Hello,

We rent out handling equipment and need a six-axis collaborative robot arm for packing halls and machine shops. It must carry 30 kg at a reach of 1702 mm, from the shoulder axis to the tool face, with the load's centre up to 100 mm in front of that face. We expect to take 500 a year.

Every few months an arm goes to a new site, where it gets knocked, dusty and hosed down, so we ask for IP65, halls of up to 40 °C and no cables on the outside. It works beside people without a fence. It must notice contact and stop, hold its load when power fails, and let us free a trapped person without drive power.

The first two axes should reach 90°/s, the elbow 110°/s and the last three 170°/s. The elbow should turn 150° each way and the others 300°. The tool should return to a point within 0.1 mm. An arm must weigh less than 90 kg, for our hoists.

Our pedestals are 280 mm square on top, with four M12 threads on a 226 mm circle, on the diagonals, and two 8 mm dowels on the same circle, 10° before two opposite threads. Grippers fit ISO 9409-1-50-7-M6 and need 24 V, 1 A and a few signals at the tool. Some hirers will add a camera at the wrist. Our control boxes stay: 48 V DC behind an 80 A fuse, 600 W on average, CAN FD, a two-channel stop circuit and a 12 V battery line for rescue.

Our own fitters must be able to change a failed section with hand tools and without opening a gear.

The arms will be built by a precision machine shop. It can't heat treat large parts, and it assembles by hand with straight drivers.

Regards,
Fleet engineering

The designer's answer:

**What 30 kg at full stretch asks of each axis**

The reach is made of 890 mm of upper arm, 655 mm of forearm and 150 mm from the wrist to the tool face, with 157 mm across: √(1695² + 157²) = 1702 mm. At the face, the load alone puts 30 × 9.81 × 1.702 = 501 N m on the shoulder axis, J2. The arm's own weight brings this to an estimated 805 N m. A load centre 100 mm further out adds 29 N m, so J2 must hold about 834 N m.

The same sum gives about 330 N m at the elbow, J3, and 75 N m at J5. Six axes can therefore share three joint sizes: large for J1 and J2, medium for J3 and J4, small for J5 and J6.

**Where the fourth axis goes**

J4 could be a third parallel axis at the wrist. There the load would sit 157 mm to one side and 250 mm out, a lever of 295 mm and a torque of 87 N m. That is more than the small joint's 82 N m, so it would take a medium joint. The bought pieces of that joint alone weigh about 4.5 kg and would add 4.5 × 9.81 × 0.655 = 29 N m to J3, which has only 340 N m.

So J4 rolls the forearm from the elbow, where its weight hardly loads J3. The forearm runs 177 mm beside the upper arm and folds past it, with 177 − 70 − 71 = 36 mm between the tubes.

**Torque through a hollow joint**

With no cables outside, they have to pass through the middle of every joint. Each joint stacks output flange, crossed roller bearing, strain wave gear, frameless motor, brake and encoders round one cable tube.

| | J1, J2 | J3, J4 | J5, J6 |
|---|---|---|---|
| Motor × ratio | 9.6 N m × 160 | 3.8 N m × 120 | 1.1 N m × 100 |
| Assumed efficiency | 0.65 | 0.75 | 0.75 |
| Rated torque | 1000 N m | 340 N m | 82 N m |
| Gear, average limit | 1096 N m | 586 N m | 140 N m |

The medium gear would fail at J2, with 586 against 834 N m. At 100°/s the large motor turns at 2667 rpm and makes 0.18 × √(2/3) × 279 = 41 V between its leads, which leaves 7 V of the 48 V supply for the drop under load, still to be worked out.

One crossed roller bearing takes all loads of a joint. At J1 the tilting moment gives 2 × 834 / 0.128 = 13 kN on the rollers, against a static rating of 56 kN. A pair of bearings of that section would add 25 mm to the joint.

**Stopping, holding and feeling contact**

A spring-applied friction brake sits on every rotor. The load puts 834 / 160 = 5.2 N m on J2's motor, and its brake holds 10 N m. It sets at any angle and speed, which a catch pin doesn't. The 12 V battery line can release one brake at a time without feeding any motor.

Two magnetic rings per joint report motor and output angle. At 19 bits, one step of J1's output is 2π × 1702 / 2¹⁹ = 0.02 mm at the tool. Contact is to be sensed from motor current and the difference between the two angles.

**Housings and arm tubes**

The housings, the base and both tubes are sand castings in A356, bought already in the T6 condition, because the shop can't treat them. The housings need sand cores: their rooms widen below the lugs that carry the caps, and a drawn steel core wouldn't come out. Each housing's bearing and gear seats are bored in one chucking, so they share an axis.

The upper arm has a 5.5 mm wall. Even J2's peak of 1534 N m, put on its 136 mm waist, gives only 1534 / 70.7 cm³ = 22 MPa, against a yield strength of 165 MPa. Fatigue at the socket's screw holes has yet to be calculated.

**Sections that come off shut**

Bolting every joint on from outside would need flanges all along the arm. At the elbow, a flange with M6 heads outside the 71 mm radius tube reaches about 85 mm, and leaves 22 mm to the folded forearm, which can pinch a finger.

Instead two neighbouring joints form a closed unit: shoulder, elbow and wrist. Ten screws from inside the base, forearm or tool body hold one end. At the other end the shoulder takes the upper arm's flange with sixteen M6 screws, while elbow and wrist have a 40 mm spigot in a tube socket, held by 32 or 24 sunk M4 screws under a rubber band. At 3 kN a screw and a friction of 0.1, the upper socket holds 32 × 3 × 0.1 × 65 = 624 N m in twist. The load's largest sideways offset, 472 mm, makes 139 N m.

**Turned, moulded and cut pieces**

- Output flanges and the tool flange are turned from 7075-T6, the tool body from 6061-T6. Motor cases, front plates and board mounts are turned from 6061-T6, and they also lead heat to the housing.
- Rotor shafts are 42CrMo4, with hardened seal tracks and ground journals.
- Cable tubes are stainless, with two slit flexures, so a tilt of the output bearing doesn't push the encoder off centre.
- Caps are moulded in PC-ABS. Two of each size per arm make 1000 a year, which justifies the moulds. They get drafted sides and bosses under their screws.
- Seam rings, bands, root cover and nose cover are pressed in nitrile rubber. Gaskets and light ring are die cut, base cover and tie bracket laser cut.
- Gears, motors, brakes, bearings, seals, plugs and fuses are bought; the output bearings are made to order.

**Cables from board to board**

Power and data run in seven lengths from the base to the tool, plugged under the caps. The large power plug is 27 × 12 mm, 29.5 mm across its corners, and passes the 30 mm bush. Each length is tied before its plug, so twist and pull stay out of the board. The cores are sized by the fuse before them, 80 A at the inlet and 3 A at the tool, and not by the 600 W average.

The tool board makes 24 V at 1.5 A for two sockets. Two blanking plugs keep the places for a camera and its cable.

**Assembly and service**

Motor, brake and encoders are built and tested on the bench as one drive, which goes in on ten screws. J1, J4 and J6 are finished first. J2, J3 and J5 are then screwed on their branches through the open cap ends. The shoulder goes on the base, the wrist on the tool body and the elbow on the forearm, with a long driver down the tube. The sockets are joined, the harness is drawn in, and the caps close it. A straight driver reaches every screw.

**Check against the brief**

- **30 kg at 1702 mm, load centre 100 mm out:** the reach is met. The torques are met by calculation at J1, J2, J4 and J6. J3 at about 330 of 340 N m and J5 at 75 of 82 N m rest on an assumed efficiency; if tests show less than 0.72 or 0.68, they need stronger motors.
- **Speeds:** designed for 100, 130 and at least 195°/s; to be tested under load.
- **Travel:** met by the bare arm at five axes, with ±170° at the elbow and ±360° elsewhere. J2 has ±360° too, but misses the target on a pedestal: near straight down, the elbow would strike the column. Question to the buyer, to be settled before release: may J2 stop short of the column on either side, or does any site need it to swing through? At full fold the tool must be turned away from the shoulder. With the tool pointing back along the forearm, a load has only about 100 mm of room beside the tool's axis. There are no hard stops; the controller sets the limits. The cables' life in twist is to be tested.
- **Return within 0.1 mm, contact sensing, 40 °C, 600 W:** to be tested.
- **Work without a fence:** open. The 36 mm between the folded tubes spares a finger but not a hand, which needs 100 mm. The force of a pinch there must be measured, and the fold or its speed limited to suit.
- **Knocks:** to be tested on the caps, whose 2.5 to 3.5 mm walls must grow if they crack.
- **Holding without power:** met by calculation, 1.9 times the load at J2.
- **Freeing a trapped person:** missed so far. The battery line releases the brakes, but the arm must be held up while any of J2 to J5 is freed, or it can sink onto the person. So before release each joint's board must be made to open its brake only in short pulses and to catch a sinking arm, with the drop worked out from the pulse and the time that the brake takes to set, and tested with 30 kg at full stretch.
- **Under 90 kg:** not yet sure. The links add up to 85.7 kg, but thick casting walls and heavier bought pieces can use up the other 4.3 kg; the first arm must be weighed, and the castings thinned if it is over.
- **IP65:** to be tested, first at the upper arm's root. Water that gets under the rubber cover there could run down the sixteen screws and in between the faces, so an O-ring of 145 × 2 mm lies in the J2 housing, inside the screws.
- **No outside cables, pedestal, tool face, 24 V, control box:** met. The harness runs inside; the foot has four 13.5 mm holes and two 8 mm dowel holes on 226 mm, the tool face seven M6 threads on 50 mm. The sockets get 1.5 A for the 1 A asked, and the arm is allowed 70 A behind the 80 A fuse.
- **Camera:** partly met. Its mounting hole and cable port are there, but the harness has no line for images, so a camera that sends them to the box needs a cable of its own outside. Question to the buyer: would a camera do that reads its images itself and sends only results through a tool socket? If not, harness, plugs and boards need a line for images, with an outlet of its own at the base, since the control boxes stay. Whether its contacts fit the small plug must still be checked, as that plug already fills its bush. The model doesn't yet have this line and its outlet, nor the pulsed brake release that catches a sinking arm.
- **Changing a section:** met for the three units. The two joints within a unit part only after a gear is taken out.
- **500 a year, no heat treatment of large parts, straight drivers:** met by the processes and the order above.

One more weak spot is a jam. J4 can peak at 540 N m, while the forearm's socket holds 24 × 3 × 0.1 × 47 = 338 N m by friction. With the upper arm upright, J1 can twist its socket with up to 1534 N m, against 624 N m. Beyond these values the sunk heads take the load, and the socket must be inspected. This stays open: before release the controller must be set to keep both torques below the sockets' grip, or the heads' seats be proved by calculation for the peaks.

design.py (build123d, millimetres) builds the pieces and their assembly, and ends with product, the parts list, where each made piece names the folder of its shop programs. Its other words: bodies: what moves as one, the first standing still; joins: how the copies of a body hold; joints: a tree, each at 0 in the pose drawn; couples: gears, screws, belts and cables; cables: drawn only; order: each copy with the way it comes from, and how far; show: about six seconds of the product at work; stands: false if it is held, hung or bolted down; mounted: what a wall, door or bench holds; yearly: how many are made in a year; spec: the ratings, loads, sizes and flows of such a product; drives: what moves each axis; tools: tool points with their payload; tolerances: datums, sizes and fits that matter, by piece. Part 1 of 3:

FILE: design.py
import math
from collections import defaultdict
from types import SimpleNamespace as Sizes

from build123d import *
from build123d.topology import SkipClean


# ---------------------------------------------------------------- axes and pose
SHOULDER_HEIGHT = 235  # mounting face to J2
UPPER_ARM = 890  # J2 to J3
FOREARM = 655  # J3 to J5, along J4
TOOL_LENGTH = 150  # J5 to the tool face, along J6
LEAN = 16.5
ELBOW = 90 + LEAN
ROLL = 90

# ---------------------------------------------------------------- fits and threads
PLAY = 0.03  # a spigot is this much under its bore
GEAR_PLAY = 0.01  # the mean of each of the three IT6 fits that centre a flexspline on its circular spline: 0.03 of run-out in all
SEAT_PLAY, BEARING_PRESS = 0.015, 0.01  # thin ball bearings slide into H7 seats; all bearings are pressed on k5 journals
PILOT_PLAY, ROOT_PLAY = 0.08, 0.15  # of the spigots between two joints, in the arm tubes and under a board mount; of the upper arm's milled flange
BOND, TUBE_BOND = 0.06, 0.03  # gap across a bonded seat, and round a cable tube
PRESS, HUB_PRESS, SEAL_PRESS = 0.04, 0.02, 0.25  # interference of wave generators, brake hubs and shaft seals
LEAD_IN = 0.5  # chamfer of bores and spigots
EDGE_BREAK = 0.4  # chamfer of the castings' cut edges that a hand meets
DRILL_POINT = 118
PITCH = {2: 0.4, 3: 0.5, 4: 0.7, 5: 0.8, 6: 1, 8: 1.25, 10: 1.5, 12: 1.75}
TAP_DRILL = {2: 1.6, 3: 2.5, 4: 3.3, 5: 4.2, 6: 5, 8: 6.8, 10: 8.5, 12: 10.2}
RUN_OUT = 2.5  # pitches drilled beyond a thread
CLEARANCE = {2: 2.4, 3: 3.4, 4: 4.5, 5: 5.5, 6: 6.6, 8: 9, 10: 11, 12: 13.5}
CLOSE_FIT = {3: 3.2, 4: 4.3, 5: 5.3, 6: 6.4, 8: 8.4}  # ISO 273 fine, in the output bearings
HEAD = {2: 3.8, 3: 5.5, 4: 7, 5: 8.5, 6: 10, 8: 13, 10: 16, 12: 18}  # ISO 4762; the head is as high as the thread is thick
KEY = {2: 1.5, 3: 2.5, 4: 3, 5: 4, 6: 5, 8: 6, 10: 8, 12: 10}
SUNK_HEAD, SUNK_KEY = {3: 6.72, 4: 8.96}, {3: 2, 4: 2.5}  # ISO 10642
WASHER, WASHER_D = 1.6, {6: 12, 8: 16}  # ISO 7089, captive under the heads that bear on a casting's link plate
POST_FLATS = {2: 4, 3: 5.5, 4: 7}
POST_STUD = {2: 4, 3: 6, 4: 8}
FINE_PITCH = 0.75  # buttons, sockets and plugs

# ---------------------------------------------------------------- common to all joints
# A joint's z runs from the face of the link that it drives toward its cap; its branch points along +x.
CIRCLE_SCREWS = 10  # in each ring of the output bearing, and in the circular spline
HALF_STEP = 180 / CIRCLE_SCREWS
CUP_SCREWS = 8
PILOT_LENGTH = 3
SPLINE_STEP = 2.5  # the circular spline's register for the front plate
CASE_STEP, CASE_REGISTER = 1, 3  # the motor case's register for the front plate: so far outside the stator's bore, and so deep
PLATE_ANGLES = (72, 180, 288)  # the screws that hold the front plate on the case, and clock it; they stand between the gear's
FLOAT, KEY_PLAY = 0.3, 0.02  # of the Oldham coupling in a wave generator
RELIEF_CORNER = 4  # in the notches by which a flange passes the cap's lugs
LINK_SPOT = 2  # machined off the inside of a link plate, under the screw heads
O_RING_CORD, O_RING_GROOVE, O_RING_DEPTH = 2, 2.5, 1.6
GEAR_CORD, GEAR_REBATE = 1, (1.3, 0.8)  # an O-ring on each face of the circular spline; its rebate, wide and deep
SEAM_BODY, SEAM_GRIP, SEAM_LIP, SEAM_SLANT, SEAM_PRESS = 2.2, 0.7, 1.4, 2.5, 0.3  # the seam ring, and its lip at 45 degrees
RIB, LIP = 1, 1.5  # thickness of the rib behind the shaft seal, and of the lip that a ball bearing stops on
WAVES, WAVE_PRESS = 4, 0.2  # wave springs are drawn this far into what they press
BUSH_WALL, BUSH_LENGTH, BUSH_RIM = 1, 4, 1  # at both ends of a cable tube; the plugs pass through them
TUBE_STEP, TUBE_FLAT = 0.5, 0.3  # a cable tube's ends are turned this much thinner; the rear one has a flat for the set screw
SLIT, SLIT_RING, FLEXURE_END = 0.8, 1.5, 6.5  # a cable tube's flexures: the slits, the rings beside them, and their distance from V-ring and code ring
FLEXURE = 2 * SLIT + 3 * SLIT_RING
FLAT_DEPTH = 0.9  # the brake hub's flats on the rotor shaft
BRAKE_SCREWS, BRAKE_PLATE, BRAKE_DISC, BRAKE_AIR, BRAKE_ROOM = 3, 3, 2, 0.1, 0.5  # it is drawn released
BRAKE_HUB = 1  # the hub stands so far out of the disc, which slides free under the motor's code ring
RING_HEIGHT, RING_GAP, RING_SCREW = 4, 1.6, (2, 8)  # code rings; the sensor takes 1 of the gap to its board
LIP_PLAY = 0.2  # between a code ring's lip and the end of its shaft
TRACKS_APART = 3.6  # a code ring's nonius track lies so far inside its master track; the sensor stands midway between them
HUB_LAND, HUB_NOSE = 1.2, 1  # shoulders of the encoder's bearing; its hub stands so far out of the code ring
BOARD = 1.6
READER = Sizes(inner=-3.5, outer=19, width=23, holes=((7.5, 8), (7.5, -8)), corners=(2, 6))  # from its sensors, outward; the gear's screws pass its outer corners
READER_POST, READER_SCREW, READER_ROOM = (2, 6), (2, 4), 1
RING_BOSS = READER_POST[1] - RING_GAP - RING_HEIGHT  # the output's code ring stops on its bearing with this
BOARD_POSTS, BOARD_POST, BOARD_SCREW = 4, (3, 5), (3, 4)  # they hold the board mount down, and carry the driver
POST_NOTCH, NOTCH_FLOOR = 8, 1.5
GAP_PAD = 3  # between the driver's power stage and the board mount
LEAD_SLOT = (8, 23.5)  # in the motor case, wide and deep: for the brake's leads and the set screw's key
DECK_ANGLE = -HALF_STEP  # the driver is turned so that all leads rise between the gear's screws
READER_ANGLE, BRAKE_ANGLE, MOTOR_ANGLE = 90 + DECK_ANGLE, 180, -90 + DECK_ANGLE  # where the leads leave the motor case
ENCODER_PLUG, BRAKE_PLUG, BUTTON_PLUG = (6, 8, 4), (6, 6, 4), (6, 5, 4)  # long, wide, high
SLEEVE, SLEEVE_PRESS = 0.75, 0.2  # wall of the rubber sleeve round the stator's leads, and its squeeze in the case's notch
SIGNAL_WIRE, SIGNAL_PAIR, DATA_CABLE = 1.2, 2, 3
CABLE_GAP = 0.2  # between cables that lie side by side
BEND = 3.4  # a cable's bend radius, in diameters
SADDLE = Sizes(long=8, wide=12, high=GAP_PAD + BOARD, floor=2, bridge=1, screw=(3, 6))  # a cable tie's mount; a plug slides out over it
SADDLE_ROOM, SADDLE_PLUG = 16, 5  # the driver's notch round it, and from its middle to the plug
STRAP, STRAP_HEAD = (2.5, 1), (4.7, 5, 3.6)  # a cable tie
# caps
STEP_EASE = 3  # the step in a cap slants so many degrees less than its rim
GASKET, GASKET_FITTED, GASKET_INSET = 2, 1.4, 0.5  # closed-cell foam
SEAL_WASHER, SEAL_WASHER_LIP = 1, 0.15  # under the screw heads: a steel ring, and the rubber that stands out of each face
CAP_TAPER = 0.93  # top edge to rim
DRAFT = 1.5
LUG_LENGTH, SPOT_DEPTH, LUG_TRIM = 14, 1, 1  # a lug's top is spot faced, and its nose milled true to the gear's axis


def joint_size(**given):
    """A size of joint, with the heights of its stack worked out."""
    s = Sizes(**given)
    s.shoulder = s.bearing_at + s.bearing[2]
    s.cup_at = s.shoulder + 0.5
    s.spline_top = s.cup_at + s.cup_length
    s.spline_at = s.spline_top - s.spline_width
    s.seal_at = s.spline_top + SPLINE_STEP + 0.5
    s.spring_at = s.seal_at + s.seal_width + RIB
    s.front_at = s.spring_at + s.wave.height
    s.case_at = s.spline_top + s.plate
    s.stack_at = s.front_at + s.ball[2] + 2.5
    s.stack_top = s.stack_at + s.stack
    s.ceiling = s.stack_top + s.winding + 1.5
    s.rear_at = s.ceiling + LIP
    s.floor = s.rear_at + s.ball[2]
    s.brake_top = s.floor + s.brake[1]
    s.hub_top = s.brake_top - BRAKE_PLATE + BRAKE_HUB
    s.ring_top = s.brake_top - BRAKE_PLATE + RING_HEIGHT
    s.shaft_top = s.ring_top - s.ring_lip
    s.reader_top = s.ring_top + RING_GAP + BOARD
    s.ring_at = s.reader_top + RING_GAP
    s.mount_at = s.reader_top + READER_POST[1]
    s.mount_top = s.mount_at + s.hub_ball[2] + LIP
    s.driver_at = s.mount_top + GAP_PAD
    s.driver_top = s.driver_at + BOARD
    s.case_top = s.driver_at - BOARD_POST[1] - NOTCH_FLOOR
    s.seat_d = s.ball[0] - 1  # rotor shaft under wave generator, brake hub and code ring
    s.tube_end = s.tube[0] - TUBE_STEP
    s.recess = s.brake[0] / 2 + BRAKE_ROOM
    s.track = round(s.code[0] * s.code[1] / math.pi - TRACKS_APART / 2, 1)
    s.post_top = s.top - s.pocket - s.cap_wall
    s.lug_nose = s.cap_r - s.lug + LUG_TRIM
    s.notch_top = s.stack_at - 0.5
    s.sleeve_high = s.phase_wire + 0.5 + 2 * SLEEVE
    s.lead_at = s.notch_top - s.sleeve_high / 2
    s.running = s.motor_torque / s.torque_constant
    return s


# Pairs are (thread, length) of screws, or (diameter, length) of pins; bearings are (bore, outside, width).
# A brake is (diameter, height, N m), a plug or fuse (long, wide, high), and a gap pad (long, wide, distance from the axis).
# A code is (pole pairs, pole width) of a ring's master track. With a ring lip, the motor's code ring reaches over the end of its shaft.
# A link screw comes through the output bearing and enters the casting by about two diameters. A unit screw comes the other way, from a seat
# inside the link into the bearing. Both are tightened to 35, 14 and 4.5 N m.
# The torque constant is in N m per A rms; at top speed the windings make 41, 40 and 40 V between their leads.
LARGE = joint_size(
    name="Large",
    body=106, rim=232, slant=20, top=287, dome=5, skirt=18, edge=6, cap_wall=3.5,  # barrel radius, rim height on the axis, cap
    cap_screw=(4, 10), cap_r=92, cap_angles=(40, 85, 143, -143, -85, -40), pocket=9, pocket_d=11,
    lug=6, relief=0, spot_d=9,
    rim_height=14, lip_at=1, pilot=60, o_ring=116, dowel=(6, 20), link_plate=20,  # output flange
    bearing=(80, 175, 25), bearing_at=15, rollers=128, roller=10, inner_pcd=102, outer_pcd=156,
    link_screw=(8, 50), bearing_screw=(6, 30), link_thread=22.5, bearing_thread=13,
    unit_screw=(8, 50), unit_seat=18, unit_thread=18, coupling=7, web=5, plate_screw=(4, 12), lead_notch=18,
    gear=50, ratio=160, cup_d=127, cup_length=57, boss_d=80, boss=10, boss_bore=40, cup_pcd=60, cup_screw=(12, 25), cup_thread=18,
    spline_d=170, spline_width=22, spline_pcd=150, gear_bore=135, spline_screw=(8, 50), spline_thread=16,
    tube=(35, 1.5), shaft_bore=38, ball=(50, 65, 7), seal_width=8, v_ring=(4, 6), plate=8, case_flange=6, flange_d=168, case_d=134,
    stator=115, stack=60, winding=6.5, gap_d=87, rotor_bore=72, slots=24, poles=28, phase_wire=4.5,
    land=2.5, wave=Sizes(width=4, sheet=0.6, height=1.5, free=3.8, newtons=120),  # the rotor bearings' shoulders and spring
    brake=(112, 22, 10), brake_screw=(4, 30), ring_d=66, code=(64, 1.5), ring_lip=0, hub_ball=(40, 52, 7), post_r=62, pad=(50, 16, 37.5),
    driver_r=70, driver_hole=24, mouth=54, plug=(18, 27, 12), motor_plug=(18, 30, 9), pin_pad=6.4, pin_hole=4, harness=9,
    saddles=(-35, 50), snake=9, outlet="outer", fuse=(12.5, 10, 6.5),
    motor_torque=9.6, torque_constant=0.18, gear_torque=(1096, 1534), rated=1000, peak=1534, static=56, amps=90)  # N m, the gear's as highest average and peak; the bearing's kN; the plugs' A
MEDIUM = joint_size(
    name="Medium",
    body=75, rim=144, slant=20, top=178, dome=3, skirt=13, edge=4, cap_wall=3,
    cap_screw=(3, 8), cap_r=64, cap_angles=(36, 144, -144, -36), pocket=7, pocket_d=8,
    lug=5, relief=16, spot_d=7,
    rim_height=3, lip_at=8, pilot=60, o_ring=90, dowel=(5, 10), link_plate=14,
    bearing=(65, 130, 18), bearing_at=5, rollers=100, roller=5, inner_pcd=81, outer_pcd=118,
    link_screw=(6, 30), bearing_screw=(5, 22), link_thread=16, bearing_thread=11,
    unit_screw=(6, 30), unit_seat=14, unit_thread=12, coupling=5.5, web=4, plate_screw=(3, 10), lead_notch=14,
    gear=40, ratio=120, cup_d=101.6, cup_length=46, boss_d=64, boss=8, boss_bore=32, cup_pcd=48, cup_screw=(10, 20), cup_thread=14.5,
    spline_d=133, spline_width=17, spline_pcd=120, gear_bore=105, spline_screw=(6, 40), spline_thread=14,
    tube=(28, 1.5), shaft_bore=31, ball=(40, 50, 6), seal_width=4, v_ring=(4, 6), plate=6, case_flange=5, flange_d=133, case_d=108,
    stator=100, stack=25, winding=6, gap_d=75, rotor_bore=62, slots=24, poles=28, phase_wire=3,
    land=1.5, wave=Sizes(width=2.6, sheet=0.5, height=1.2, free=2.9, newtons=70),
    brake=(88, 16, 6), brake_screw=(3, 22), ring_d=54, code=(64, 1.28), ring_lip=0, hub_ball=(30, 37, 4), post_r=49, pad=(44, 15, 29),
    driver_r=55, driver_hole=16, mouth=44, plug=(14, 20, 9), motor_plug=(14, 22, 7), pin_pad=5, pin_hole=3, harness=6,
    saddles=(-25, 40), snake=6.5, outlet="inner", fuse=(10, 5, 4),
    motor_torque=3.8, torque_constant=0.12, gear_torque=(586, 802), rated=340, peak=540, static=33, amps=60)
SMALL = joint_size(
    name="Small",
    body=56, rim=115, slant=25, top=152, dome=2, skirt=11, edge=3, cap_wall=2.5,
    cap_screw=(3, 8), cap_r=46.5, cap_angles=(36, 144, -144, -36), pocket=5, pocket_d=7,
    lug=5, relief=0, spot_d=7,
    rim_height=3, lip_at=8, pilot=30, o_ring=56, dowel=(4, 8), link_plate=11,
    bearing=(40, 82, 12), bearing_at=5, rollers=62.5, roller=3, inner_pcd=50, outer_pcd=74,
    link_screw=(4, 20), bearing_screw=(3, 16), link_thread=8, bearing_thread=8,
    unit_screw=(4, 25), unit_seat=13, unit_thread=8.5, coupling=3.5, web=2.5, plate_screw=(2, 6), lead_notch=11,
    gear=25, ratio=100, cup_d=63.5, cup_length=32, boss_d=40, boss=5, boss_bore=20, cup_pcd=30, cup_screw=(6, 12), cup_thread=8.5,
    spline_d=83, spline_width=10, spline_pcd=75, gear_bore=66, spline_screw=(4, 25), spline_thread=8,
    tube=(18, 1.5), shaft_bore=20, ball=(25, 32, 4), seal_width=4, v_ring=(3, 4.5), plate=5, case_flange=3, flange_d=83, case_d=67,
    stator=60, stack=25, winding=4.5, gap_d=43, rotor_bore=33, slots=18, poles=20, phase_wire=2,
    land=1.2, wave=Sizes(width=1.8, sheet=0.4, height=0.9, free=1.4, newtons=30),
    brake=(53, 16, 2), brake_screw=(2, 20), ring_d=34, code=(32, 1.5), ring_lip=1.2, hub_ball=(20, 27, 4), post_r=30, pad=(32, 11, 21.5),
    driver_r=42, driver_hole=8.5, mouth=34, plug=(11, 11, 6.5), motor_plug=(11, 15, 5.5), pin_pad=3.8, pin_hole=2, harness=4,
    saddles=(-18, 24.5), snake=4.5, outlet="inner", fuse=(6.1, 2.7, 2.7),
    motor_torque=1.1, torque_constant=0.125, gear_torque=(140, 204), rated=82, peak=204, static=11, amps=30)
SHAFT_SEAL = (150, 175, 12)  # closes the seam of a large joint

# ---------------------------------------------------------------- housings
# barrel and room: rows of (radius, height on the axis, slope toward the branch); the slanted rows make the crease.
# branch: its axis' height, radius, and the distance of its face; blend: how far it flares toward the cap and toward the seam.
# fuse: the A of the one before its driver's outlet, which guards the next length of harness
J1 = Sizes(name="J1", size=LARGE, neck=100, barrel=((100, 112, 0.6), (106, 128, 0.6)), room=((91, 135, 0.5), (98, 155, 0.5)),
           height=135, branch=97, reach=112, nose=0, blend=(22, 20), wrap=0, passage=84, takes=LARGE, speed=100, fuse=70)
J2 = Sizes(name="J2", size=LARGE, neck=97, barrel=((97, 88, 0.65), (106, 120, 0.65)), room=((89, 120, 0.4), (98, 150, 0.4)),
           height=135, branch=97, reach=134, nose=4, blend=(22, 20), wrap=0.1, passage=86, takes="flange", speed=100, fuse=40)
J3 = Sizes(name="J3", size=MEDIUM, neck=70, barrel=((70, 12, 0), (73.5, 38, 0.25), (73.5, 76, 0.68), (75, 79, 0.68)), room=((69.5, 100, 0),),
           height=90, branch=71, reach=94, nose=0, blend=(9, 9), wrap=0, passage=57, takes="tube", speed=130, fuse=30)
J4 = Sizes(name="J4", size=MEDIUM, neck=70, barrel=((70, 22, 0.1), (75, 50, 0.1)), room=((69.5, 100, 0),),
           height=86, branch=70, reach=87, nose=0, blend=(12, 6), wrap=0, passage=60, takes=MEDIUM, speed=195, fuse=15)
J5 = Sizes(name="J5", size=SMALL, neck=54, barrel=((54, 69, 0.75), (56, 73, 0.75)), room=((49, 70, 0.3), (51, 85, 0.3)),
           height=68, branch=53, reach=75, nose=0, blend=(12, 5), wrap=0, passage=40, takes="tube", speed=210, fuse=10)
J6 = Sizes(name="J6", size=SMALL, neck=44, barrel=((44, 11, 0), (44.7, 20, 0), (46.4, 29, 0), (49, 39, 0), (52, 50, 0), (54.5, 61, 0), (56, 74, 0)),
           room=((44, 52, 0), (51, 78, 0)), height=81, branch=54, reach=89, nose=0, blend=(4, 12), wrap=0.4, passage=46, takes=SMALL, speed=225, fuse=3)
JOINTS = (J1, J2, J3, J4, J5, J6)
OVER = 12  # a casting's body runs this far past its machined faces
FLARE_SINK = 0.4  # the flare dips under the barrel's skin

# ---------------------------------------------------------------- base
BASE_HEIGHT = SHOULDER_HEIGHT - J1.height
BASE_R, BASE_TOP_R, BASE_WALL = 105, 101, 9
FOOT, FOOT_SQUARE, FOOT_D = 18, 222, 254
BOLT, BOLT_PCD, BOLT_SEAT, BOLT_SEAT_AT = 12, 226, 22, 17  # the seats run up the body as tapering flutes
SEAT_ARC = 150  # the open side of a bolt seat, whose rim is chamfered
BASE_DOWEL, BASE_DOWEL_ANGLES = (8, 10), (35, 215)
COVER_D, COVER, COVER_RECESS, COVER_PCD, COVER_SCREW, COVER_SCREWS = 208, 2, 6.5, 200, (4, 8), 8
COVER_O_RING, LEDGE_R, LEDGE = 185, 90, 13
PAD_X, PAD_WIDTH, PAD_TOP = 108, 54, 78  # carries the arm's connector
INLET_Z, INLET_THREAD, INLET_PITCH, INLET_SEAT, INLET_X, INLET_TAIL = 47, 25, 1.5, 36, 105, 16
UNIT_SPOT = 18  # seats of the screws that hold J1
BOSS_X, BOSS_D, BOSS_AT = 70, 16, INLET_Z + LARGE.harness / 2 + SADDLE.high  # hangs from the top plate, and carries a cable tie's mount

# ---------------------------------------------------------------- arm tubes: rows of (radius, distance from the joint below)
ROOT_AT, ROOT_D, ROOT, ROOT_PCD, ROOT_SCREW, ROOT_SCREWS, ROOT_THREAD, ROOT_BORE = 117, 180, 10, 165, (6, 20), 16, 11.5, 134
ROOT_COLLAR = 6
ROOT_O_RING = 145  # in the J2 housing, inside the flange's screws
UPPER = Sizes(rows=((73, ROOT_AT + ROOT), (70.5, 280), (68, 450), (68, 620), (J3.branch, UPPER_ARM - J3.reach)), wall=5.5,
              bore=130, spigot=40, screws=32, stagger=0.5, throat=62.5)  # the screws are staggered so that no hole ends at the passage's floor
FORE = Sizes(rows=((J4.neck, J4.height), (65, 190), (57, 320), (52, 460), (J5.branch, FOREARM - J5.reach)), wall=5,
             bore=94, spigot=40, screws=24, stagger=0, throat=47.5)
FORE_SEAT = 96  # of the screws that hold the forearm on J4; a long driver reaches them through its throat
BAND, BAND_LAP, BAND_DEPTH, BAND_PROUD, BAND_GRIP = 13.5, 0.5, 1.5, 0.3, 0.7  # rubber bands over the radial screws and the seam
RADIAL_SCREW, RADIAL_THREAD, RADIAL_SINK, RADIAL_AT = (4, 12), 9.5, 0.3, 7
TUBE_SEAL_AT = 20  # from a socket's mouth to the middle of its O-ring, which lies behind the screws
ROOT_COVER = ((92, -0.4), (92, 2), (76, 15), (71.1, 15), (71.3, 10), (85, 0))  # from the J2 housing's lip

# ---------------------------------------------------------------- tool module, in depths from the J6 seam
TOOL_FACE = TOOL_LENGTH - J6.height
TOOL_R, TOOL_BODY, TOOL_BORE, TOOL_REGISTER, LIGHT, TOOL_NOSE, TOOL_EDGE = 43, 46, 58, (78, 2), 3, 63, 6
NOSE_COVER, NOSE_GRIP, NOSE_CHAMFER = 2, 0.5, 1.5  # the cover's wall, how much smaller it is moulded, and the flange's edge under it
LIGHT_FREE, TOOL_O_RING = 3.5, 60  # the light ring is a seal too
TOOL_SCREW, TOOL_SCREWS, TOOL_PCD, TOOL_COUNTERBORE, TOOL_THREAD = (4, 20), 12, 71, (7.5, 4), 8  # under the nose cover; they hold 360 N m
TOOL_DOWEL, TOOL_DOWEL_ANGLE = (4, 8), 30  # clocks the tool flange on the body
ISO_BOSS, ISO_RECESS, ISO_PCD, ISO_THREAD, ISO_DOWEL = 63, (31.5, 6), 50, (6, 9), (6, 8)  # ISO 9409-1-50-7-M6
TOOL_HOLLOW, TOOL_BOARD_D, TOOL_POSTS, TOOL_POST_R, TOOL_POST = (54, 55), 52, (30, 150, 258), 20, 5  # posts between lamps and tool threads
WINDOWS, WINDOW_D, LIGHT_PIPE = 6, 2.5, 12  # each leads a lamp into the light ring
FITTING_SEAT = 41
BUTTON = Sizes(angles=(0, 90, -90), at=25, thread=12, seat=16, head=14, proud=2, tail=16)
SOCKET = Sizes(angles=(45, -45), at=25, thread=10, seat=14, head=13, proud=3, tail=15)
BLANK = Sizes(angles=(180,), at=19.5, thread=12, seat=17, head=16, proud=2.5, tail=8)  # closes the port of the camera's cable
CAMERA_PLUG = Sizes(angles=(180,), at=36, thread=10, seat=15, head=14, proud=5, tail=8)  # closes the camera's mounting hole
TOOL_PLUG_R, SERVICE_LOOP = 14, 21  # radii of the plugs, and of the spare turn in each lead
TOOL_PINS = [(-1.9, side * SMALL.plug[1] / 4) for side in (1, -1)]  # the heavy pins of the upright power plug, from its side
# The tie bracket stands on two of the tool board's posts, and holds the harness on its tongue
BRACKET = Sizes(sheet=1, arm=6, width=14, face=5.5, high=25.5, tie_at=22.5, spacer=(6, 5), screw=(3, 10))
BRACKET_ANGLE, BRACKET_SPAN = -sum(TOOL_POSTS[1:]) / 2, TOOL_POSTS[2] - TOOL_POSTS[1]


# ---------------------------------------------------------------- helpers
def sin(degrees):
    return math.sin(math.radians(degrees))


def cos(degrees):
    return math.cos(math.radians(degrees))


def tan(degrees):
    return math.tan(math.radians(degrees))


def polar(r, degrees):
    return r * cos(degrees), r * sin(degrees)


def ring_of(pcd, count, start=0):
    return [polar(pcd / 2, start + 360 * k / count) for k in range(count)]


def broken(corners):
    """An outline of (r, z) corners; a third number chamfers that corner."""
    out = []
    for before, here, after in zip(corners[-1:] + corners[:-1], corners, corners[1:] + corners[:1]):
        for r, z, *_ in (before, after) if len(here) > 2 else ():
            share = here[2] / math.dist((r, z), here[:2])
            out.append((here[0] + (r - here[0]) * share, here[1] + (z - here[1]) * share))
        if len(here) == 2:
            out.append(here)
    return out


def section(corners):
    """The half section of a round piece, to revolve about z."""
    with BuildSketch(Plane.XZ) as sketch:
        with BuildLine():
            Polyline(broken(list(corners)), close=True)
        make_face()
    return sketch.sketch


def annulus(inner_d, outer_d, low, high):
    return section([(inner_d / 2, low), (outer_d / 2, low), (outer_d / 2, high), (inner_d / 2, high)])


def level(z, down=False):
    return Location((0, 0, z), (0, 0, 0)) * Rot(0, 180 * down, 0)


def radial(angle, r, z):
    """On a round wall, with z pointing outward."""
    return Rot(0, 0, angle) * Pos(r, 0, z) * Rot(0, 90, 0)


def slanted(z, angle):
    return Plane((0, 0, z), x_dir=(cos(angle), 0, sin(angle)), z_dir=(-sin(angle), 0, cos(angle)))


def drilled_depth(thread, depth):
    return depth + RUN_OUT * PITCH[thread]


class BlindHole(BasePartObject):
    """Steps of (diameter, depth) down from the face, which end in a drill's point."""

    def __init__(self, *steps):
        corners, top = [(0, 0)], 0
        for d, depth in steps:
            corners, top = corners + [(d / 2, -top), (d / 2, -depth)], depth
        outline = Wire.make_polygon([(r, 0, z) for r, z in corners + [(0, -top - d / 2 / tan(DRILL_POINT / 2))]])
        super().__init__(Solid.revolve(Face(outline), 360, Axis.Z), mode=Mode.SUBTRACT)


class TappedHole(BlindHole):
    def __init__(self, thread, depth):
        super().__init__((thread, depth), (TAP_DRILL[thread], drilled_depth(thread, depth)))


class FlatHole(BasePartObject):
    """A hole with a flat floor, which clears what stands up to `above` over the face."""

    def __init__(self, d, depth, above=0):
        super().__init__(Solid.make_cylinder(d / 2, depth + above, Plane((0, 0, -depth))), mode=Mode.SUBTRACT)


class EdgeBreak(BasePartObject):
    """Chamfers a round edge of the face: a bore's, or with `outside` a boss's. An arc lies evenly about x."""

    def __init__(self, r, outside=False, arc=360):
        point, depth = r + (EDGE_BREAK if outside else -EDGE_BREAK), 2 * EDGE_BREAK
        outline = Wire.make_polygon([(point - depth, 0, 0), (point, 0, -depth), (point + depth, 0, 0)])
        super().__init__(Solid.revolve(Face(outline), arc, Axis.Z), rotation=(0, 0, -arc / 2), mode=Mode.SUBTRACT)


UP = (Align.CENTER, Align.CENTER, Align.MIN)
DOWN = (Align.CENTER, Align.CENTER, Align.MAX)


# ================================================================ castings and covers
def hoop(r, z, slope):
    """The section of a round barrel by a plane that rises toward +x."""
    angle = math.degrees(math.atan(slope))
    return Wire([Edge.make_ellipse(r / cos(angle), r, slanted(z, angle)) if slope else Edge.make_circle(r, Plane.XY.offset(z))])


def barrel(rows, low, high):
    """Slanted rows make a crease, and a run of level ones a flowing neck."""
    if len(rows) > 2 and not any(slope for *_, slope in rows):
        return tube_body([row[:2] for row in rows], low, high)
    rows = [(rows[0][0], low, 0), *rows, (rows[-1][0], high, 0)]
    return Solid.make_loft([hoop(*row) for row in rows], ruled=True)


def barrel_radius(j, x, z):
    heights = [(height + slope * x, r) for r, height, slope in j.barrel]
    for (z0, r0), (z1, r1) in zip(heights, heights[1:]):
        if z < z1:
            return r0 + (r1 - r0) * max(z - z0, 0) / (z1 - z0)
    return heights[-1][1]


def flare(j, around=32, along=6):
    """The branch: it leaves its face round and straight, and sweeps out until it lies on the barrel."""
    start = j.reach - 0.5 - 1.5 * j.nose
    turns = [(sin(360 * k / around), cos(360 * k / around)) for k in range(around)]
    across = [0.98 * n * (1 + j.wrap * c * c) for n, c in turns]
    heights = [j.height + (j.branch + j.blend[c < 0]) * c for n, c in turns]
    radii = [barrel_radius(j, j.size.body * math.sqrt(1 - y * y), z) for y, z in zip(across, heights)]
    radii = [min(r, (radii[k - 1] + 2 * r + radii[(k + 1) % around]) / 4) - FLARE_SINK for k, r in enumerate(radii)]
    rows = [[] for _ in range(along + 1)]
    for (n, c), y, z, r in zip(turns, across, heights, radii):
        first, last = Vector(start, j.branch * n, j.height + j.branch * c), Vector(r * math.sqrt(1 - y * y), r * y, z)
        knee = Vector(min(max((r * r - last.Y * first.Y) / last.X, last.X), start - 2), first.Y, first.Z)
        for k, row in enumerate(rows):
            t = k / along
            row.append(first * (1 - t) ** 2 + knee * 2 * t * (1 - t) + last * t * t)
    collar = [[Vector(x, (j.branch - j.nose) * n, j.height + (j.branch - j.nose) * c) for n, c in turns] for x in (j.reach + OVER, j.reach - 0.5)]
    root = [Vector(0, 0.8 * p.Y, j.height + 0.9 * (p.Z - j.height)) for p in rows[-1]]
    loop = lambda points: Wire([Edge.make_spline(points, periodic=True, parameters=list(range(around + 1)))])
    outer, sweep, inner = [loop(row) for row in collar[:1 + bool(j.nose)]], [loop(row) for row in rows], loop(root)
    skins = Shell.make_loft(outer + sweep[:1], ruled=True), Shell.make_loft(sweep), Shell.make_loft([sweep[-1], inner], ruled=True)
    return Solid(Shell([Face(outer[0]), Face(inner), *(face for skin in skins for face in skin.faces())]))


def housing_skin(j):
    """The outside of a housing, longer than it is at all three ends."""
    with BuildPart() as skin:
        add(barrel(j.barrel, -OVER, j.size.top + OVER))
        add(flare(j))
    return skin.part


def cap_posts(s):
    """(angle, height of its seat, length) of each post between a housing's lug and its cap."""
    lengths = [5 * math.ceil((s.post_top - s.rim - (s.cap_r * cos(a) - s.lug) * tan(s.slant) + SPOT_DEPTH + 1) / 5) for a in s.cap_angles]
    return [(a, s.post_top - length, length) for a, length in zip(s.cap_angles, lengths)]


def arm_of(j):
    return UPPER if j is J3 else FORE


def passage_end(j):
    """Where the branch's cored passage meets the plate behind its face."""
    return j.reach + arm_of(j).spigot + OVER if j.takes == "tube" else ROOT_AT - 16 if j.takes == "flange" else j.reach - j.takes.link_plate


def housing_room(j):
    """The cored room above the gear's seat, with the lugs for the cap."""
    s = j.size
    with BuildPart() as room:
        add(barrel(j.room, s.spline_at - 1, s.top + OVER + 1))
        with BuildSketch(Plane.YZ):
            with Locations((0, j.height)):
                Circle(j.passage)
        extrude(amount=passage_end(j))
        split(bisect_by=Plane.XY.offset(s.spline_at))
        for angle, seat, _ in cap_posts(s):
            with BuildSketch(Plane.XY.offset(seat + SPOT_DEPTH)):
                with Locations(Rot(0, 0, angle) * Pos(s.cap_r + s.lug, 0)):
                    SlotCenterToCenter(2 * s.lug, 2 * s.lug)
            extrude(amount=-LUG_LENGTH, mode=Mode.SUBTRACT)
    return room.part


def neck_bore(s):
    """Seats of the output bearing and of the circular spline, bored JS6 in one chucking."""
    outer, inner = (s.bearing[1] + GEAR_PLAY) / 2, s.gear_bore / 2
    return [(outer + LEAD_IN, s.lip_at), (outer, s.lip_at + LEAD_IN), (outer, s.shoulder), (inner + LEAD_IN, s.shoulder),
            (inner, s.shoulder + LEAD_IN), (inner, s.spline_at)]


def link_bore(s):
    return [(0, 0), (s.pilot / 2 + LEAD_IN, 0), (s.pilot / 2, -LEAD_IN), (s.pilot / 2, -s.link_plate - 1), (0, -s.link_plate - 1)]


def link_face(s, place, tapped=False):
    """Cuts the face that takes a joint's output flange: pilot bore, dowel hole, and ten threads or ten holes for screws from inside."""
    with Locations(place):
        add(Solid.revolve(section(link_bore(s)).face(), 360, Axis.Z), mode=Mode.SUBTRACT)
        with PolarLocations(s.inner_pcd / 2, CIRCLE_SCREWS, HALF_STEP):
            if tapped:
                TappedHole(s.link_screw[0], s.link_thread)
            else:
                FlatHole(CLEARANCE[s.unit_screw[0]], s.unit_seat)
        with Locations((s.inner_pcd / 2, 0)):
            BlindHole((s.dowel[0], s.dowel[1] / 2 + 1))


def branch_face(j, x=None):
    """On the branch, with z pointing outward and x toward the cap."""
    return Plane((j.reach if x is None else x, 0, j.height), x_dir=(0, 0, 1), z_dir=(1, 0, 0)).location


def radial_screws(arm, r, z):
    return [radial(360 * (k + arm.stagger) / arm.screws, r, z) for k in range(arm.screws)]


def band_seat(arm, low, high):
    r = arm.rows[-1][0]
    return Solid.revolve(annulus(2 * (r - BAND_DEPTH), 2 * (r + BAND_LAP + 1), low, high).face(), 360, Axis.Z)


def o_ring_groove(bore, face, way):
    """The section of a groove that is sunk `way` from a face."""
    return annulus(bore, bore + 2 * O_RING_GROOVE, *sorted((face, face + way * O_RING_DEPTH)))


def make_o_ring(bore, cord=O_RING_CORD):
    with BuildPart() as ring:
        Torus((bore + cord) / 2, cord / 2)
    return ring.part


def make_housing(j):
    s = j.size
    with BuildPart() as housing:
        add(housing_skin(j))
        split(bisect_by=Plane.XY.offset(s.lip_at))
        split(bisect_by=slanted(s.rim, s.slant), keep=Keep.BOTTOM)
        split(bisect_by=Plane.YZ.offset(j.reach), keep=Keep.BOTTOM)
        if j.takes == "tube":  # spigot for the arm tube
            arm = arm_of(j)
            r = (arm.bore - PILOT_PLAY) / 2
            spigot = section([(0, -1), (r, -1), (r, arm.spigot, 1), (0, arm.spigot)])
            add(branch_face(j) * Solid.revolve(spigot.face(), 360, Axis.Z))
        add(housing_room(j), mode=Mode.SUBTRACT)
        revolve(section([(0, s.lip_at), *neck_bore(s), (0, s.spline_at)]), Axis.Z, mode=Mode.SUBTRACT)
        with Locations(level(s.spline_at)):
            FlatHole(s.gear_bore + 2 * GEAR_REBATE[0], GEAR_REBATE[1])
        with Locations(level(s.spline_top)):  # the way in for the gear, past the lugs
            FlatHole(2 * s.lug_nose, 0, above=s.top)
        with Locations(level(s.shoulder, down=True)), PolarLocations(s.outer_pcd / 2, CIRCLE_SCREWS):
            TappedHole(s.bearing_screw[0], s.bearing_thread)
        with Locations(level(s.spline_at)), PolarLocations(s.spline_pcd / 2, CIRCLE_SCREWS, HALF_STEP):
            TappedHole(s.spline_screw[0], s.spline_thread)
        for angle, seat, _ in cap_posts(s):
            with Locations((*polar(s.cap_r, angle), seat)):
                FlatHole(s.spot_d, 0, above=SPOT_DEPTH)
                TappedHole(s.cap_screw[0], POST_STUD[s.cap_screw[0]] + 1)
        if j.takes == "tube":
            with Locations(branch_face(j)), Locations(radial_screws(arm, arm.bore / 2, RADIAL_AT)):
                TappedHole(RADIAL_SCREW[0], RADIAL_THREAD)
            add(branch_face(j) * band_seat(arm, -BAND_LAP, 0), mode=Mode.SUBTRACT)
        elif j.takes == "flange":  # recess for the upper arm's flange
            depth = j.reach - ROOT_AT
            recess = section([(0, 0), (ROOT_D / 2 + LEAD_IN, 0), (ROOT_D / 2, -LEAD_IN), (ROOT_D / 2, -depth), (0, -depth)])
            add(branch_face(j) * Solid.revolve(recess.face(), 360, Axis.Z), mode=Mode.SUBTRACT)
            add(branch_face(j, ROOT_AT) * Solid.revolve(o_ring_groove(ROOT_O_RING, 0, -1).face(), 360, Axis.Z), mode=Mode.SUBTRACT)
            with Locations(branch_face(j, ROOT_AT)):
                FlatHole(ROOT_BORE, ROOT_AT - passage_end(j) + 1)
                with PolarLocations(ROOT_PCD / 2, ROOT_SCREWS):
                    TappedHole(ROOT_SCREW[0], ROOT_THREAD)
        else:
            link_face(j.takes, branch_face(j), tapped=True)
        if s is LARGE:  # no rubber ring covers the edges at a large joint's seam
            with Locations(level(s.lip_at, down=True)):
                EdgeBreak(j.neck, outside=True)
        if j.takes is LARGE:
            with Locations(branch_face(j)):
                EdgeBreak(j.branch, outside=True)
    return housing.part


def cap_body(s, wall=0):
    """A cap's outside; with a wall, the room inside it. Both run on below the rim."""
    low = s.rim - s.body * tan(s.slant) - 2 - wall
    top, r, edge = s.top - wall, s.body * CAP_TAPER - wall, max(s.edge - wall / 2, 1)
    with BuildPart() as body:
        with Locations((0, 0, low)):
            Cone(s.body - wall + (s.rim - low) * tan(DRAFT / 2), s.body - wall - (top - s.rim) * tan(DRAFT / 2), top - low, align=UP)
        split(bisect_by=slanted(s.rim + s.skirt - wall, s.slant - STEP_EASE), keep=Keep.BOTTOM)
        with BuildSketch(Plane.XZ):
            with BuildLine():
                Polyline((0, top + s.dome), (0, low), (s.body - wall - 0.5, low), (r, top - edge))
                RadiusArc((r, top - edge), (r - edge, top), -1.25 * edge)
                TangentArc((0, top + s.dome), (r - edge, top), tangent=(1, 0))
            make_face()
        revolve(axis=Axis.Z)
    return body.part


def cap_rim(s):
    return slanted(s.rim + GASKET_FITTED / cos(s.slant), s.slant)


def cap_room(s):
    """The room in a cap, less the bosses under its screws."""
    with BuildPart() as room:
        add(cap_body(s, s.cap_wall))
        for angle in s.cap_angles:
            with BuildSketch(Plane.XY.offset(s.post_top)):
                with Locations(Rot(0, 0, angle) * Pos(s.cap_r + s.pocket_d, 0)):
                    SlotCenterToCenter(2 * s.pocket_d, s.pocket_d + 1.6 * s.cap_wall)
            extrude(amount=s.pocket + s.cap_wall + s.dome, taper=-DRAFT, mode=Mode.SUBTRACT)
    return room.part


def cap_pockets(s):
    """The notches and holes of a cap's screws."""
    hole = CLEARANCE[s.cap_screw[0]] / 2
    with BuildPart() as pocket:
        with BuildSketch(Plane.XY.offset(s.top - s.pocket)):
            with Locations((s.pocket_d, 0)):
                SlotCenterToCenter(2 * s.pocket_d, s.pocket_d)
        extrude(amount=s.pocket + s.dome, taper=-DRAFT)
        with Locations((0, 0, s.post_top)):
            Cone(hole, hole + s.cap_wall * tan(DRAFT), s.cap_wall, align=UP)
    return [Rot(0, 0, angle) * Pos(s.cap_r, 0) * pocket.part for angle in s.cap_angles]


def make_cap(s):
    with BuildPart() as cap:
        add(cap_body(s))
        add(cap_room(s), mode=Mode.SUBTRACT)
        split(bisect_by=cap_rim(s))
        add(cap_pockets(s), mode=Mode.SUBTRACT)
    return cap.part


def gasket_outline(s, r):
    """An oval of eight arcs that follows the slanted rim."""
    a, b = r / cos(s.slant), r
    corner = (a * cos(45), b * sin(45))
    with BuildSketch() as oval:
        with BuildLine():
            for u, v in ((1, 1), (-1, 1), (-1, -1), (1, -1)):
                ThreePointArc((u * a, 0), (u * a * cos(22.5), v * b * sin(22.5)), (u * corner[0], v * corner[1]))
                ThreePointArc((u * corner[0], v * corner[1]), (u * a * cos(67.5), v * b * sin(67.5)), (0, v * b))
        make_face()
    return oval.sketch


def make_gasket(s):
    with BuildPart() as gasket:
        extrude(gasket_outline(s, s.body - GASKET_INSET), GASKET, dir=(0, 0, 1))
        extrude(gasket_outline(s, s.body - s.cap_wall - 1.5), GASKET, dir=(0, 0, 1), mode=Mode.SUBTRACT)
    return gasket.part


def make_seal_washer(d):
    """A bonded seal; its steel ring and its rubber lip are drawn as one"""
    bore, web, outer, top = d / 2, d / 2 + 0.8, d / 2 + 1.5, SEAL_WASHER + SEAL_WASHER_LIP
    with BuildPart() as washer:
        revolve(section([(bore, -SEAL_WASHER_LIP), (web - 0.2, -SEAL_WASHER_LIP), (web, 0), (outer, 0), (outer, SEAL_WASHER), (web, SEAL_WASHER), (web - 0.2, top), (bore, top)]), Axis.Z)
    return washer.part


def base_skin(below=0, above=0):
    """The base as cast, with stock below and above."""
    lean = (BASE_R - BASE_TOP_R) / (BASE_HEIGHT - FOOT)
    with BuildPart() as skin:
        with BuildSketch(Plane.XY.offset(-below)):
            Circle(FOOT_D / 2 + below * tan(DRAFT))
            Rectangle(FOOT_SQUARE + 2 * below * tan(DRAFT), FOOT_SQUARE + 2 * below * tan(DRAFT), mode=Mode.INTERSECT)
            fillet(vertices().filter_by(lambda v: abs(v.Y) > 1), 30)
        extrude(amount=FOOT + below, taper=DRAFT)
        revolve(section([(0, FOOT), (BASE_R + 2, FOOT), (BASE_R, FOOT + 3), (BASE_TOP_R - above * lean, BASE_HEIGHT + above), (0, BASE_HEIGHT + above)]), Axis.Z)
        with BuildSketch(Plane.XY.offset(FOOT)):
            with Locations((PAD_X - PAD_WIDTH / 4, 0)):
                RectangleRounded(PAD_WIDTH / 2, PAD_WIDTH, 5)
        extrude(amount=PAD_TOP - FOOT, taper=DRAFT)
    return skin.part


def base_room(low):
    r, top = BASE_R - BASE_WALL, BASE_HEIGHT - LARGE.link_plate
    return section([(0, low), (LEDGE_R, low), (LEDGE_R, LEDGE), (r - FOOT * tan(2 * DRAFT), FOOT), (r - top * tan(2 * DRAFT), top, 4), (0, top)])


def base_boss(below=0):
    """Hangs from the top plate, with stock below."""
    high = BASE_HEIGHT - LARGE.link_plate - BOSS_AT
    with BuildPart() as boss:
        with Locations((BOSS_X, 0, BOSS_AT - below)):
            Cone(BOSS_D / 2 - below * tan(2 * DRAFT), BOSS_D / 2 + high * tan(2 * DRAFT), high + below, align=UP)
    return boss.part


def cover_screws():
    return ring_of(COVER_PCD, COVER_SCREWS, 180 / COVER_SCREWS)


def make_base():
    with BuildPart() as base:
        add(base_skin())
        revolve(base_room(0), Axis.Z, mode=Mode.SUBTRACT)
        with Locations(level(0, down=True)):
            FlatHole(COVER_D + 1, COVER_RECESS)
        revolve(o_ring_groove(COVER_O_RING, COVER_RECESS, 1), Axis.Z, mode=Mode.SUBTRACT)
        with Locations(level(COVER_RECESS, down=True)), Locations(cover_screws()):
            TappedHole(COVER_SCREW[0], COVER_SCREW[1] - 0.5)
        with Locations([Pos(*polar(BOLT_PCD / 2, angle)) * level(0, down=True) for angle in BASE_DOWEL_ANGLES]):
            BlindHole(BASE_DOWEL)
        with Locations(level(BOLT_SEAT_AT)), PolarLocations(BOLT_PCD / 2, 4, 45):
            FlatHole(CLEARANCE[BOLT], BOLT_SEAT_AT)
            FlatHole(BOLT_SEAT, 0, above=BASE_HEIGHT)
        with Locations(level(BOLT_SEAT_AT), level(0, down=True)), PolarLocations(BOLT_PCD / 2, 4, 45):
            EdgeBreak(CLEARANCE[BOLT] / 2)
        with Locations(level(FOOT)), PolarLocations(BOLT_PCD / 2, 4, 45):
            EdgeBreak(BOLT_SEAT / 2, arc=SEAT_ARC)
        with Locations(level(BASE_HEIGHT)):
            EdgeBreak(BASE_TOP_R, outside=True)
        link_face(LARGE, level(BASE_HEIGHT))
        with Locations(level(BASE_HEIGHT - LARGE.unit_seat, down=True)), PolarLocations(LARGE.inner_pcd / 2, CIRCLE_SCREWS, HALF_STEP):
            FlatHole(UNIT_SPOT, 0, above=LINK_SPOT)
        add(base_boss())
        with Locations(Pos(BOSS_X, 0) * level(BOSS_AT, down=True)):
            TappedHole(*SADDLE.screw)
        with Locations(radial(0, INLET_X, INLET_Z)):
            FlatHole(INLET_SEAT, 0, above=PAD_X - INLET_X)
            FlatHole(INLET_THREAD, INLET_TAIL)
    return base.part


def make_base_cover():
    with BuildPart() as cover:
        Cylinder(COVER_D / 2, COVER, align=UP)
        with Locations(cover_screws()):
            Hole(CLEARANCE[COVER_SCREW[0]] / 2)
    return cover.part


def tube_body(rows, low, high):
    """A waisted round body through the rows, carried on straight to low and high."""
    first, last = rows[0], rows[-1]
    spans = [[(first[0], low), first]] * (low < first[1]) + [rows] + [[last, (last[0], high)]] * (high > last[1])
    skins = [face for span in spans for face in Shell.make_loft([hoop(r, z, 0) for r, z in span]).faces()]
    return Solid(Shell([Face(hoop(first[0], low, 0)), *skins, Face(hoop(last[0], high, 0))]))

def tube_room(arm, low):
    """The cored room, up to its throat behind the socket."""
    high = arm.rows[-1][1] - arm.spigot
    rows = [(r - arm.wall, max(z, low + 1)) for r, z in arm.rows[:-1]] + [(arm.throat, high - 4)]
    return tube_body(rows, low, high)


def tube_end(arm):
    """Cuts the socket with its O-ring's groove, the band's seat and the sunk holes at a tube's far end."""
    r, end = arm.rows[-1]
    bore, depth, groove = arm.bore / 2, arm.spigot + 1, end - TUBE_SEAL_AT - O_RING_GROOVE / 2
    add(Solid.revolve(section([(0, end), (bore + LEAD_IN, end), (bore, end - LEAD_IN), (bore, end - depth), (0, end - depth)]).face(), 360, Axis.Z), mode=Mode.SUBTRACT)
    revolve(annulus(arm.bore, arm.bore + 2 * O_RING_DEPTH, groove, groove + O_RING_GROOVE), Axis.Z, mode=Mode.SUBTRACT)
    add(band_seat(arm, end - BAND, end), mode=Mode.SUBTRACT)
    with Locations(radial_screws(arm, r - BAND_DEPTH, end - RADIAL_AT)):
        CounterSinkHole(CLEARANCE[RADIAL_SCREW[0]] / 2, SUNK_HEAD[RADIAL_SCREW[0]] / 2 + RADIAL_SINK, r - bore, 90)


def root_flange():
    (r, top), outer = UPPER.rows[0], (ROOT_D - ROOT_PLAY) / 2
    return [(0, ROOT_AT), (outer, ROOT_AT, LEAD_IN), (outer, top), (r + 3, top), (r + 3, top + ROOT_COLLAR), (r - 1, top + 2 * ROOT_COLLAR), (0, top + 2 * ROOT_COLLAR)]


def make_upper_arm():
    end = UPPER.rows[-1][1]
    with BuildPart() as tube:
        add(tube_body(UPPER.rows, ROOT_AT + 1, end))
        revolve(section(root_flange()), Axis.Z)
        add(tube_room(UPPER, ROOT_AT), mode=Mode.SUBTRACT)
        with Locations(level(ROOT_AT + ROOT)), PolarLocations(ROOT_PCD / 2, ROOT_SCREWS):
            FlatHole(CLEARANCE[ROOT_SCREW[0]], ROOT)
        tube_end(UPPER)
    return tube.part


def make_forearm():
    start, end = FORE.rows[0][1], FORE.rows[-1][1]
    with BuildPart() as tube:
        add(tube_body(FORE.rows, start, end))
        add(tube_room(FORE, start + MEDIUM.unit_seat + LINK_SPOT), mode=Mode.SUBTRACT)
        with Locations(level(start + MEDIUM.unit_seat)):
            FlatHole(FORE_SEAT, 0, above=LINK_SPOT)
        link_face(MEDIUM, level(start, down=True))
        tube_end(FORE)
    return tube.part


def band_section(arm):
    inner, outer, width = arm.rows[-1][0] - BAND_DEPTH - BAND_GRIP, arm.rows[-1][0] + BAND_PROUD, BAND + BAND_LAP
    return [(inner, 0), (outer, 0, 0.4), (outer, width, 0.4), (inner, width)]


def make_band(arm):
    with BuildPart() as band:
        revolve(section(band_section(arm)), Axis.Z)
    return band.part


def make_root_cover():
    with BuildPart() as cover:
        revolve(section(ROOT_COVER), Axis.Z)
    return cover.part


def seam_ring_section(j):
    """Grips the output bearing; a thin greased lip leans outward from its underside, and runs on the flange's bright rim."""
    s, inner = j.size, j.size.bearing[1] / 2 - SEAM_GRIP
    under, edge, tip = s.lip_at - SEAM_BODY, s.rim_height - SEAM_PRESS, j.neck - 0.2
    root, knee = tip - SEAM_LIP / 2 - SEAM_SLANT, edge + SEAM_SLANT
    return [(inner, under), (root, under), (root, knee), (root + SEAM_SLANT, edge), (tip, edge + SEAM_LIP / 2), (root + SEAM_LIP, knee), (root + SEAM_LIP, under),
            (j.neck, under), (j.neck, s.lip_at), (inner, s.lip_at)]


def make_seam_ring(j):
    with BuildPart() as ring:
        revolve(section(seam_ring_section(j)), Axis.Z)
    return ring.part


# ================================================================ tool module; z runs from the J6 seam to the tool face
def tool_body_section():
    r, register, depth, pilot = TOOL_R, TOOL_REGISTER[0] / 2, TOOL_REGISTER[1], SMALL.pilot / 2
    return [(pilot, 0, LEAD_IN), (r, 0, LEAD_IN), (r, TOOL_BODY), (register, TOOL_BODY, LEAD_IN), (register, TOOL_BODY - depth),
            (TOOL_BORE / 2, TOOL_BODY - depth, 0.2), (TOOL_BORE / 2, SMALL.unit_seat), (pilot, SMALL.unit_seat, LEAD_IN)]


def tool_screws():
    return ring_of(TOOL_PCD, TOOL_SCREWS, 180 / TOOL_SCREWS)


def tool_dowel():
    return Pos(*polar(TOOL_PCD / 2, TOOL_DOWEL_ANGLE), TOOL_BODY - TOOL_REGISTER[1])


def fitting_places(kind):
    return [radial(angle, FITTING_SEAT, kind.at) for angle in kind.angles]


def make_tool_body():
    with BuildPart() as body:
        revolve(section(tool_body_section()), Axis.Z)
        link_face(SMALL, level(0, down=True))
        revolve(o_ring_groove(TOOL_O_RING, TOOL_BODY - TOOL_REGISTER[1], -1), Axis.Z, mode=Mode.SUBTRACT)
        with Locations(level(TOOL_BODY - TOOL_REGISTER[1])), Locations(tool_screws()):
            TappedHole(TOOL_SCREW[0], TOOL_THREAD)
        with Locations(tool_dowel()):
            BlindHole((TOOL_DOWEL[0], TOOL_DOWEL[1] / 2 + 1))
        for kind in (BUTTON, SOCKET, BLANK, CAMERA_PLUG):
            with Locations(fitting_places(kind)):
                FlatHole(kind.seat, 0, above=TOOL_R - FITTING_SEAT)
                FlatHole(kind.thread, FITTING_SEAT - TOOL_BORE / 2 + 2)
    return body.part


def tool_flange_section():
    r, spigot, back, nose = TOOL_R - NOSE_COVER, (TOOL_REGISTER[0] - PLAY) / 2, TOOL_BODY - TOOL_REGISTER[1], TOOL_NOSE - NOSE_COVER
    hollow, floor, recess = TOOL_HOLLOW[0] / 2, TOOL_HOLLOW[1], ISO_RECESS[0] / 2
    return [(0, floor), (hollow, floor), (hollow, back, LEAD_IN), (spigot, back, LEAD_IN), (spigot, TOOL_BODY + LIGHT), (r, TOOL_BODY + LIGHT),
            (r, nose, NOSE_CHAMFER), ((ISO_BOSS - PLAY) / 2, nose), ((ISO_BOSS - PLAY) / 2, TOOL_FACE, LEAD_IN),
            (recess, TOOL_FACE, LEAD_IN), (recess, TOOL_FACE - ISO_RECESS[1]), (0, TOOL_FACE - ISO_RECESS[1])]


def window_places():
    return [radial(360 * k / WINDOWS, TOOL_REGISTER[0] / 2, TOOL_BODY + LIGHT / 2) for k in range(WINDOWS)]


def make_tool_flange():
    with BuildPart() as flange:
        revolve(section(tool_flange_section()), Axis.Z)
        with Locations(level(TOOL_FACE)):
            with Locations(ring_of(ISO_PCD, 8, 180)[1:]):
                TappedHole(*ISO_THREAD)
            with Locations((-ISO_PCD / 2, 0)):
                BlindHole(ISO_DOWEL)
        with Locations(level(TOOL_NOSE - NOSE_COVER)), Locations(tool_screws()):
            FlatHole(*TOOL_COUNTERBORE)
            FlatHole(CLEARANCE[TOOL_SCREW[0]], TOOL_NOSE)
        with Locations(tool_dowel() * level(0, down=True)):
            BlindHole((TOOL_DOWEL[0] + PLAY, TOOL_DOWEL[1] / 2))
        with Locations([Pos(*polar(TOOL_POST_R, angle)) * level(TOOL_HOLLOW[1], down=True) for angle in TOOL_POSTS]):
            TappedHole(3, POST_STUD[3] + 1)
        with Locations(window_places()):
            FlatHole(WINDOW_D, LIGHT_PIPE + 1)
    return flange.part


def nose_skin():
    with BuildPart() as skin:
        with Locations((0, 0, TOOL_BODY + LIGHT)):
            Cylinder(TOOL_R, TOOL_NOSE - TOOL_BODY - LIGHT, align=UP)
        fillet(skin.edges().group_by(Axis.Z)[-1], TOOL_EDGE)
    return skin.part


def nose_room():
    r, boss, low, high = TOOL_R - NOSE_COVER - NOSE_GRIP, ISO_BOSS / 2 - NOSE_GRIP, TOOL_BODY + LIGHT, TOOL_NOSE - NOSE_COVER
    return section([(0, low), (r, low), (r, high, NOSE_CHAMFER), (boss, high), (boss, TOOL_NOSE), (0, TOOL_NOSE)])


def make_nose_cover():
    """A soft rounded cover over the tool flange's screws; it leaves the boss bare."""
    with BuildPart() as cover:
        add(nose_skin())
        revolve(nose_room(), Axis.Z, mode=Mode.SUBTRACT)
    return cover.part


def make_light_ring():
    with BuildPart() as ring:
        revolve(annulus(TOOL_REGISTER[0] + 0.2, 2 * TOOL_R - 0.4, 0, LIGHT_FREE), Axis.Z)
    return ring.part


def make_light_pipe():
    with BuildPart() as pipe:
        Cylinder((WINDOW_D - BOND) / 2, LIGHT_PIPE, align=DOWN)
    return pipe.part


def tool_board_outline():
    with BuildSketch() as outline:
        Circle(TOOL_BOARD_D / 2)
        with Locations([polar(TOOL_POST_R, -angle) for angle in TOOL_POSTS]):
            Circle(CLEARANCE[3] / 2, mode=Mode.SUBTRACT)
    return outline.sketch


def make_tool_board():
    with BuildPart() as board:
        extrude(tool_board_outline(), BOARD)
        with Locations((SMALL.plug[2] / 2, 0)), Locations(TOOL_PINS):
            Hole(SMALL.pin_hole / 2)
    return board.part


def bracket_holes():
    return [polar(TOOL_POST_R, side * BRACKET_SPAN / 2) for side in (1, -1)]


def bracket_foot():
    """The part of the tie bracket that stays flat: a bow from post to post, and the root of the tongue."""
    root = BRACKET.face + 2 * BRACKET.sheet
    with BuildSketch() as foot:
        SlotArc(Edge.make_circle(TOOL_POST_R, start_angle=-BRACKET_SPAN / 2, end_angle=BRACKET_SPAN / 2), BRACKET.arm)
        with Locations((root, 0)):
            Rectangle(TOOL_POST_R - root, BRACKET.width, align=(Align.MIN, Align.CENTER))
        with Locations(bracket_holes()):
            Circle(CLEARANCE[BRACKET.screw[0]] / 2, mode=Mode.SUBTRACT)
    return foot.sketch


def bracket_tongue():
    """The tongue, along x from the end of its bend; the tie lies in its two notches."""
    start = 2 * BRACKET.sheet
    with BuildSketch() as tongue:
        Rectangle(BRACKET.high - start, BRACKET.width, align=(Align.MIN, Align.CENTER))
        with Locations([(BRACKET.tie_at - start, side * BRACKET.width / 2) for side in (1, -1)]):
            Rectangle(STRAP[0] + 0.5, BRACKET.width - SADDLE.wide, mode=Mode.SUBTRACT)
    return tongue.sketch


def make_tie_bracket():
    sheet = BRACKET.sheet
    with BuildPart() as bracket:
        extrude(bracket_foot(), sheet, dir=(0, 0, 1))
        revolve(bracket.faces().sort_by(Axis.X)[0], Axis((BRACKET.face + 2 * sheet, 0, 2 * sheet), (0, 1, 0)), 90)
        extrude(Plane((BRACKET.face, 0, 2 * sheet), x_dir=(0, 0, 1), z_dir=(1, 0, 0)) * bracket_tongue(), sheet, dir=(1, 0, 0))
    return bracket.part


def make_fitting(kind):
    """A button, socket or blanking plug that screws into the tool body."""
    with BuildPart() as fitting:
        revolve(section([(0, -kind.tail), (kind.thread / 2, -kind.tail, 0.5), (kind.thread / 2, 0), (kind.head / 2, 0),
                         (kind.head / 2, kind.proud, 0.7), (0, kind.proud)]), Axis.Z)
        if kind is BUTTON:
            revolve(annulus(9, 10, kind.proud - 1, kind.proud), Axis.Z, mode=Mode.SUBTRACT)
        elif kind is SOCKET:
            revolve(annulus(5.4, 8, kind.proud - 7, kind.proud), Axis.Z, mode=Mode.SUBTRACT)
        else:
            with Locations((0, 0, kind.proud)):
                Box(kind.head, 1.6, 3, mode=Mode.SUBTRACT)
    return fitting.part


def make_inlet():
    with BuildPart() as inlet:
        revolve(section([(0, -INLET_TAIL), (INLET_THREAD / 2, -INLET_TAIL, 1), (INLET_THREAD / 2, 0), (17, 0), (17, 4, 0.5), (14, 4), (14, 16, 0.5),
                         (12, 16), (12, 5), (0, 5)]), Axis.Z)
        with Locations((0, 0, 5)):
            with PolarLocations(7, 3):
                Cylinder(1.8, 9, align=UP)  # 48 V, return and earth
            with PolarLocations(8, 3, 60), GridLocations(1, 3, 1, 2):
                Cylinder(0.5, 8, align=UP)  # bus and stop circuit
    return inlet.part
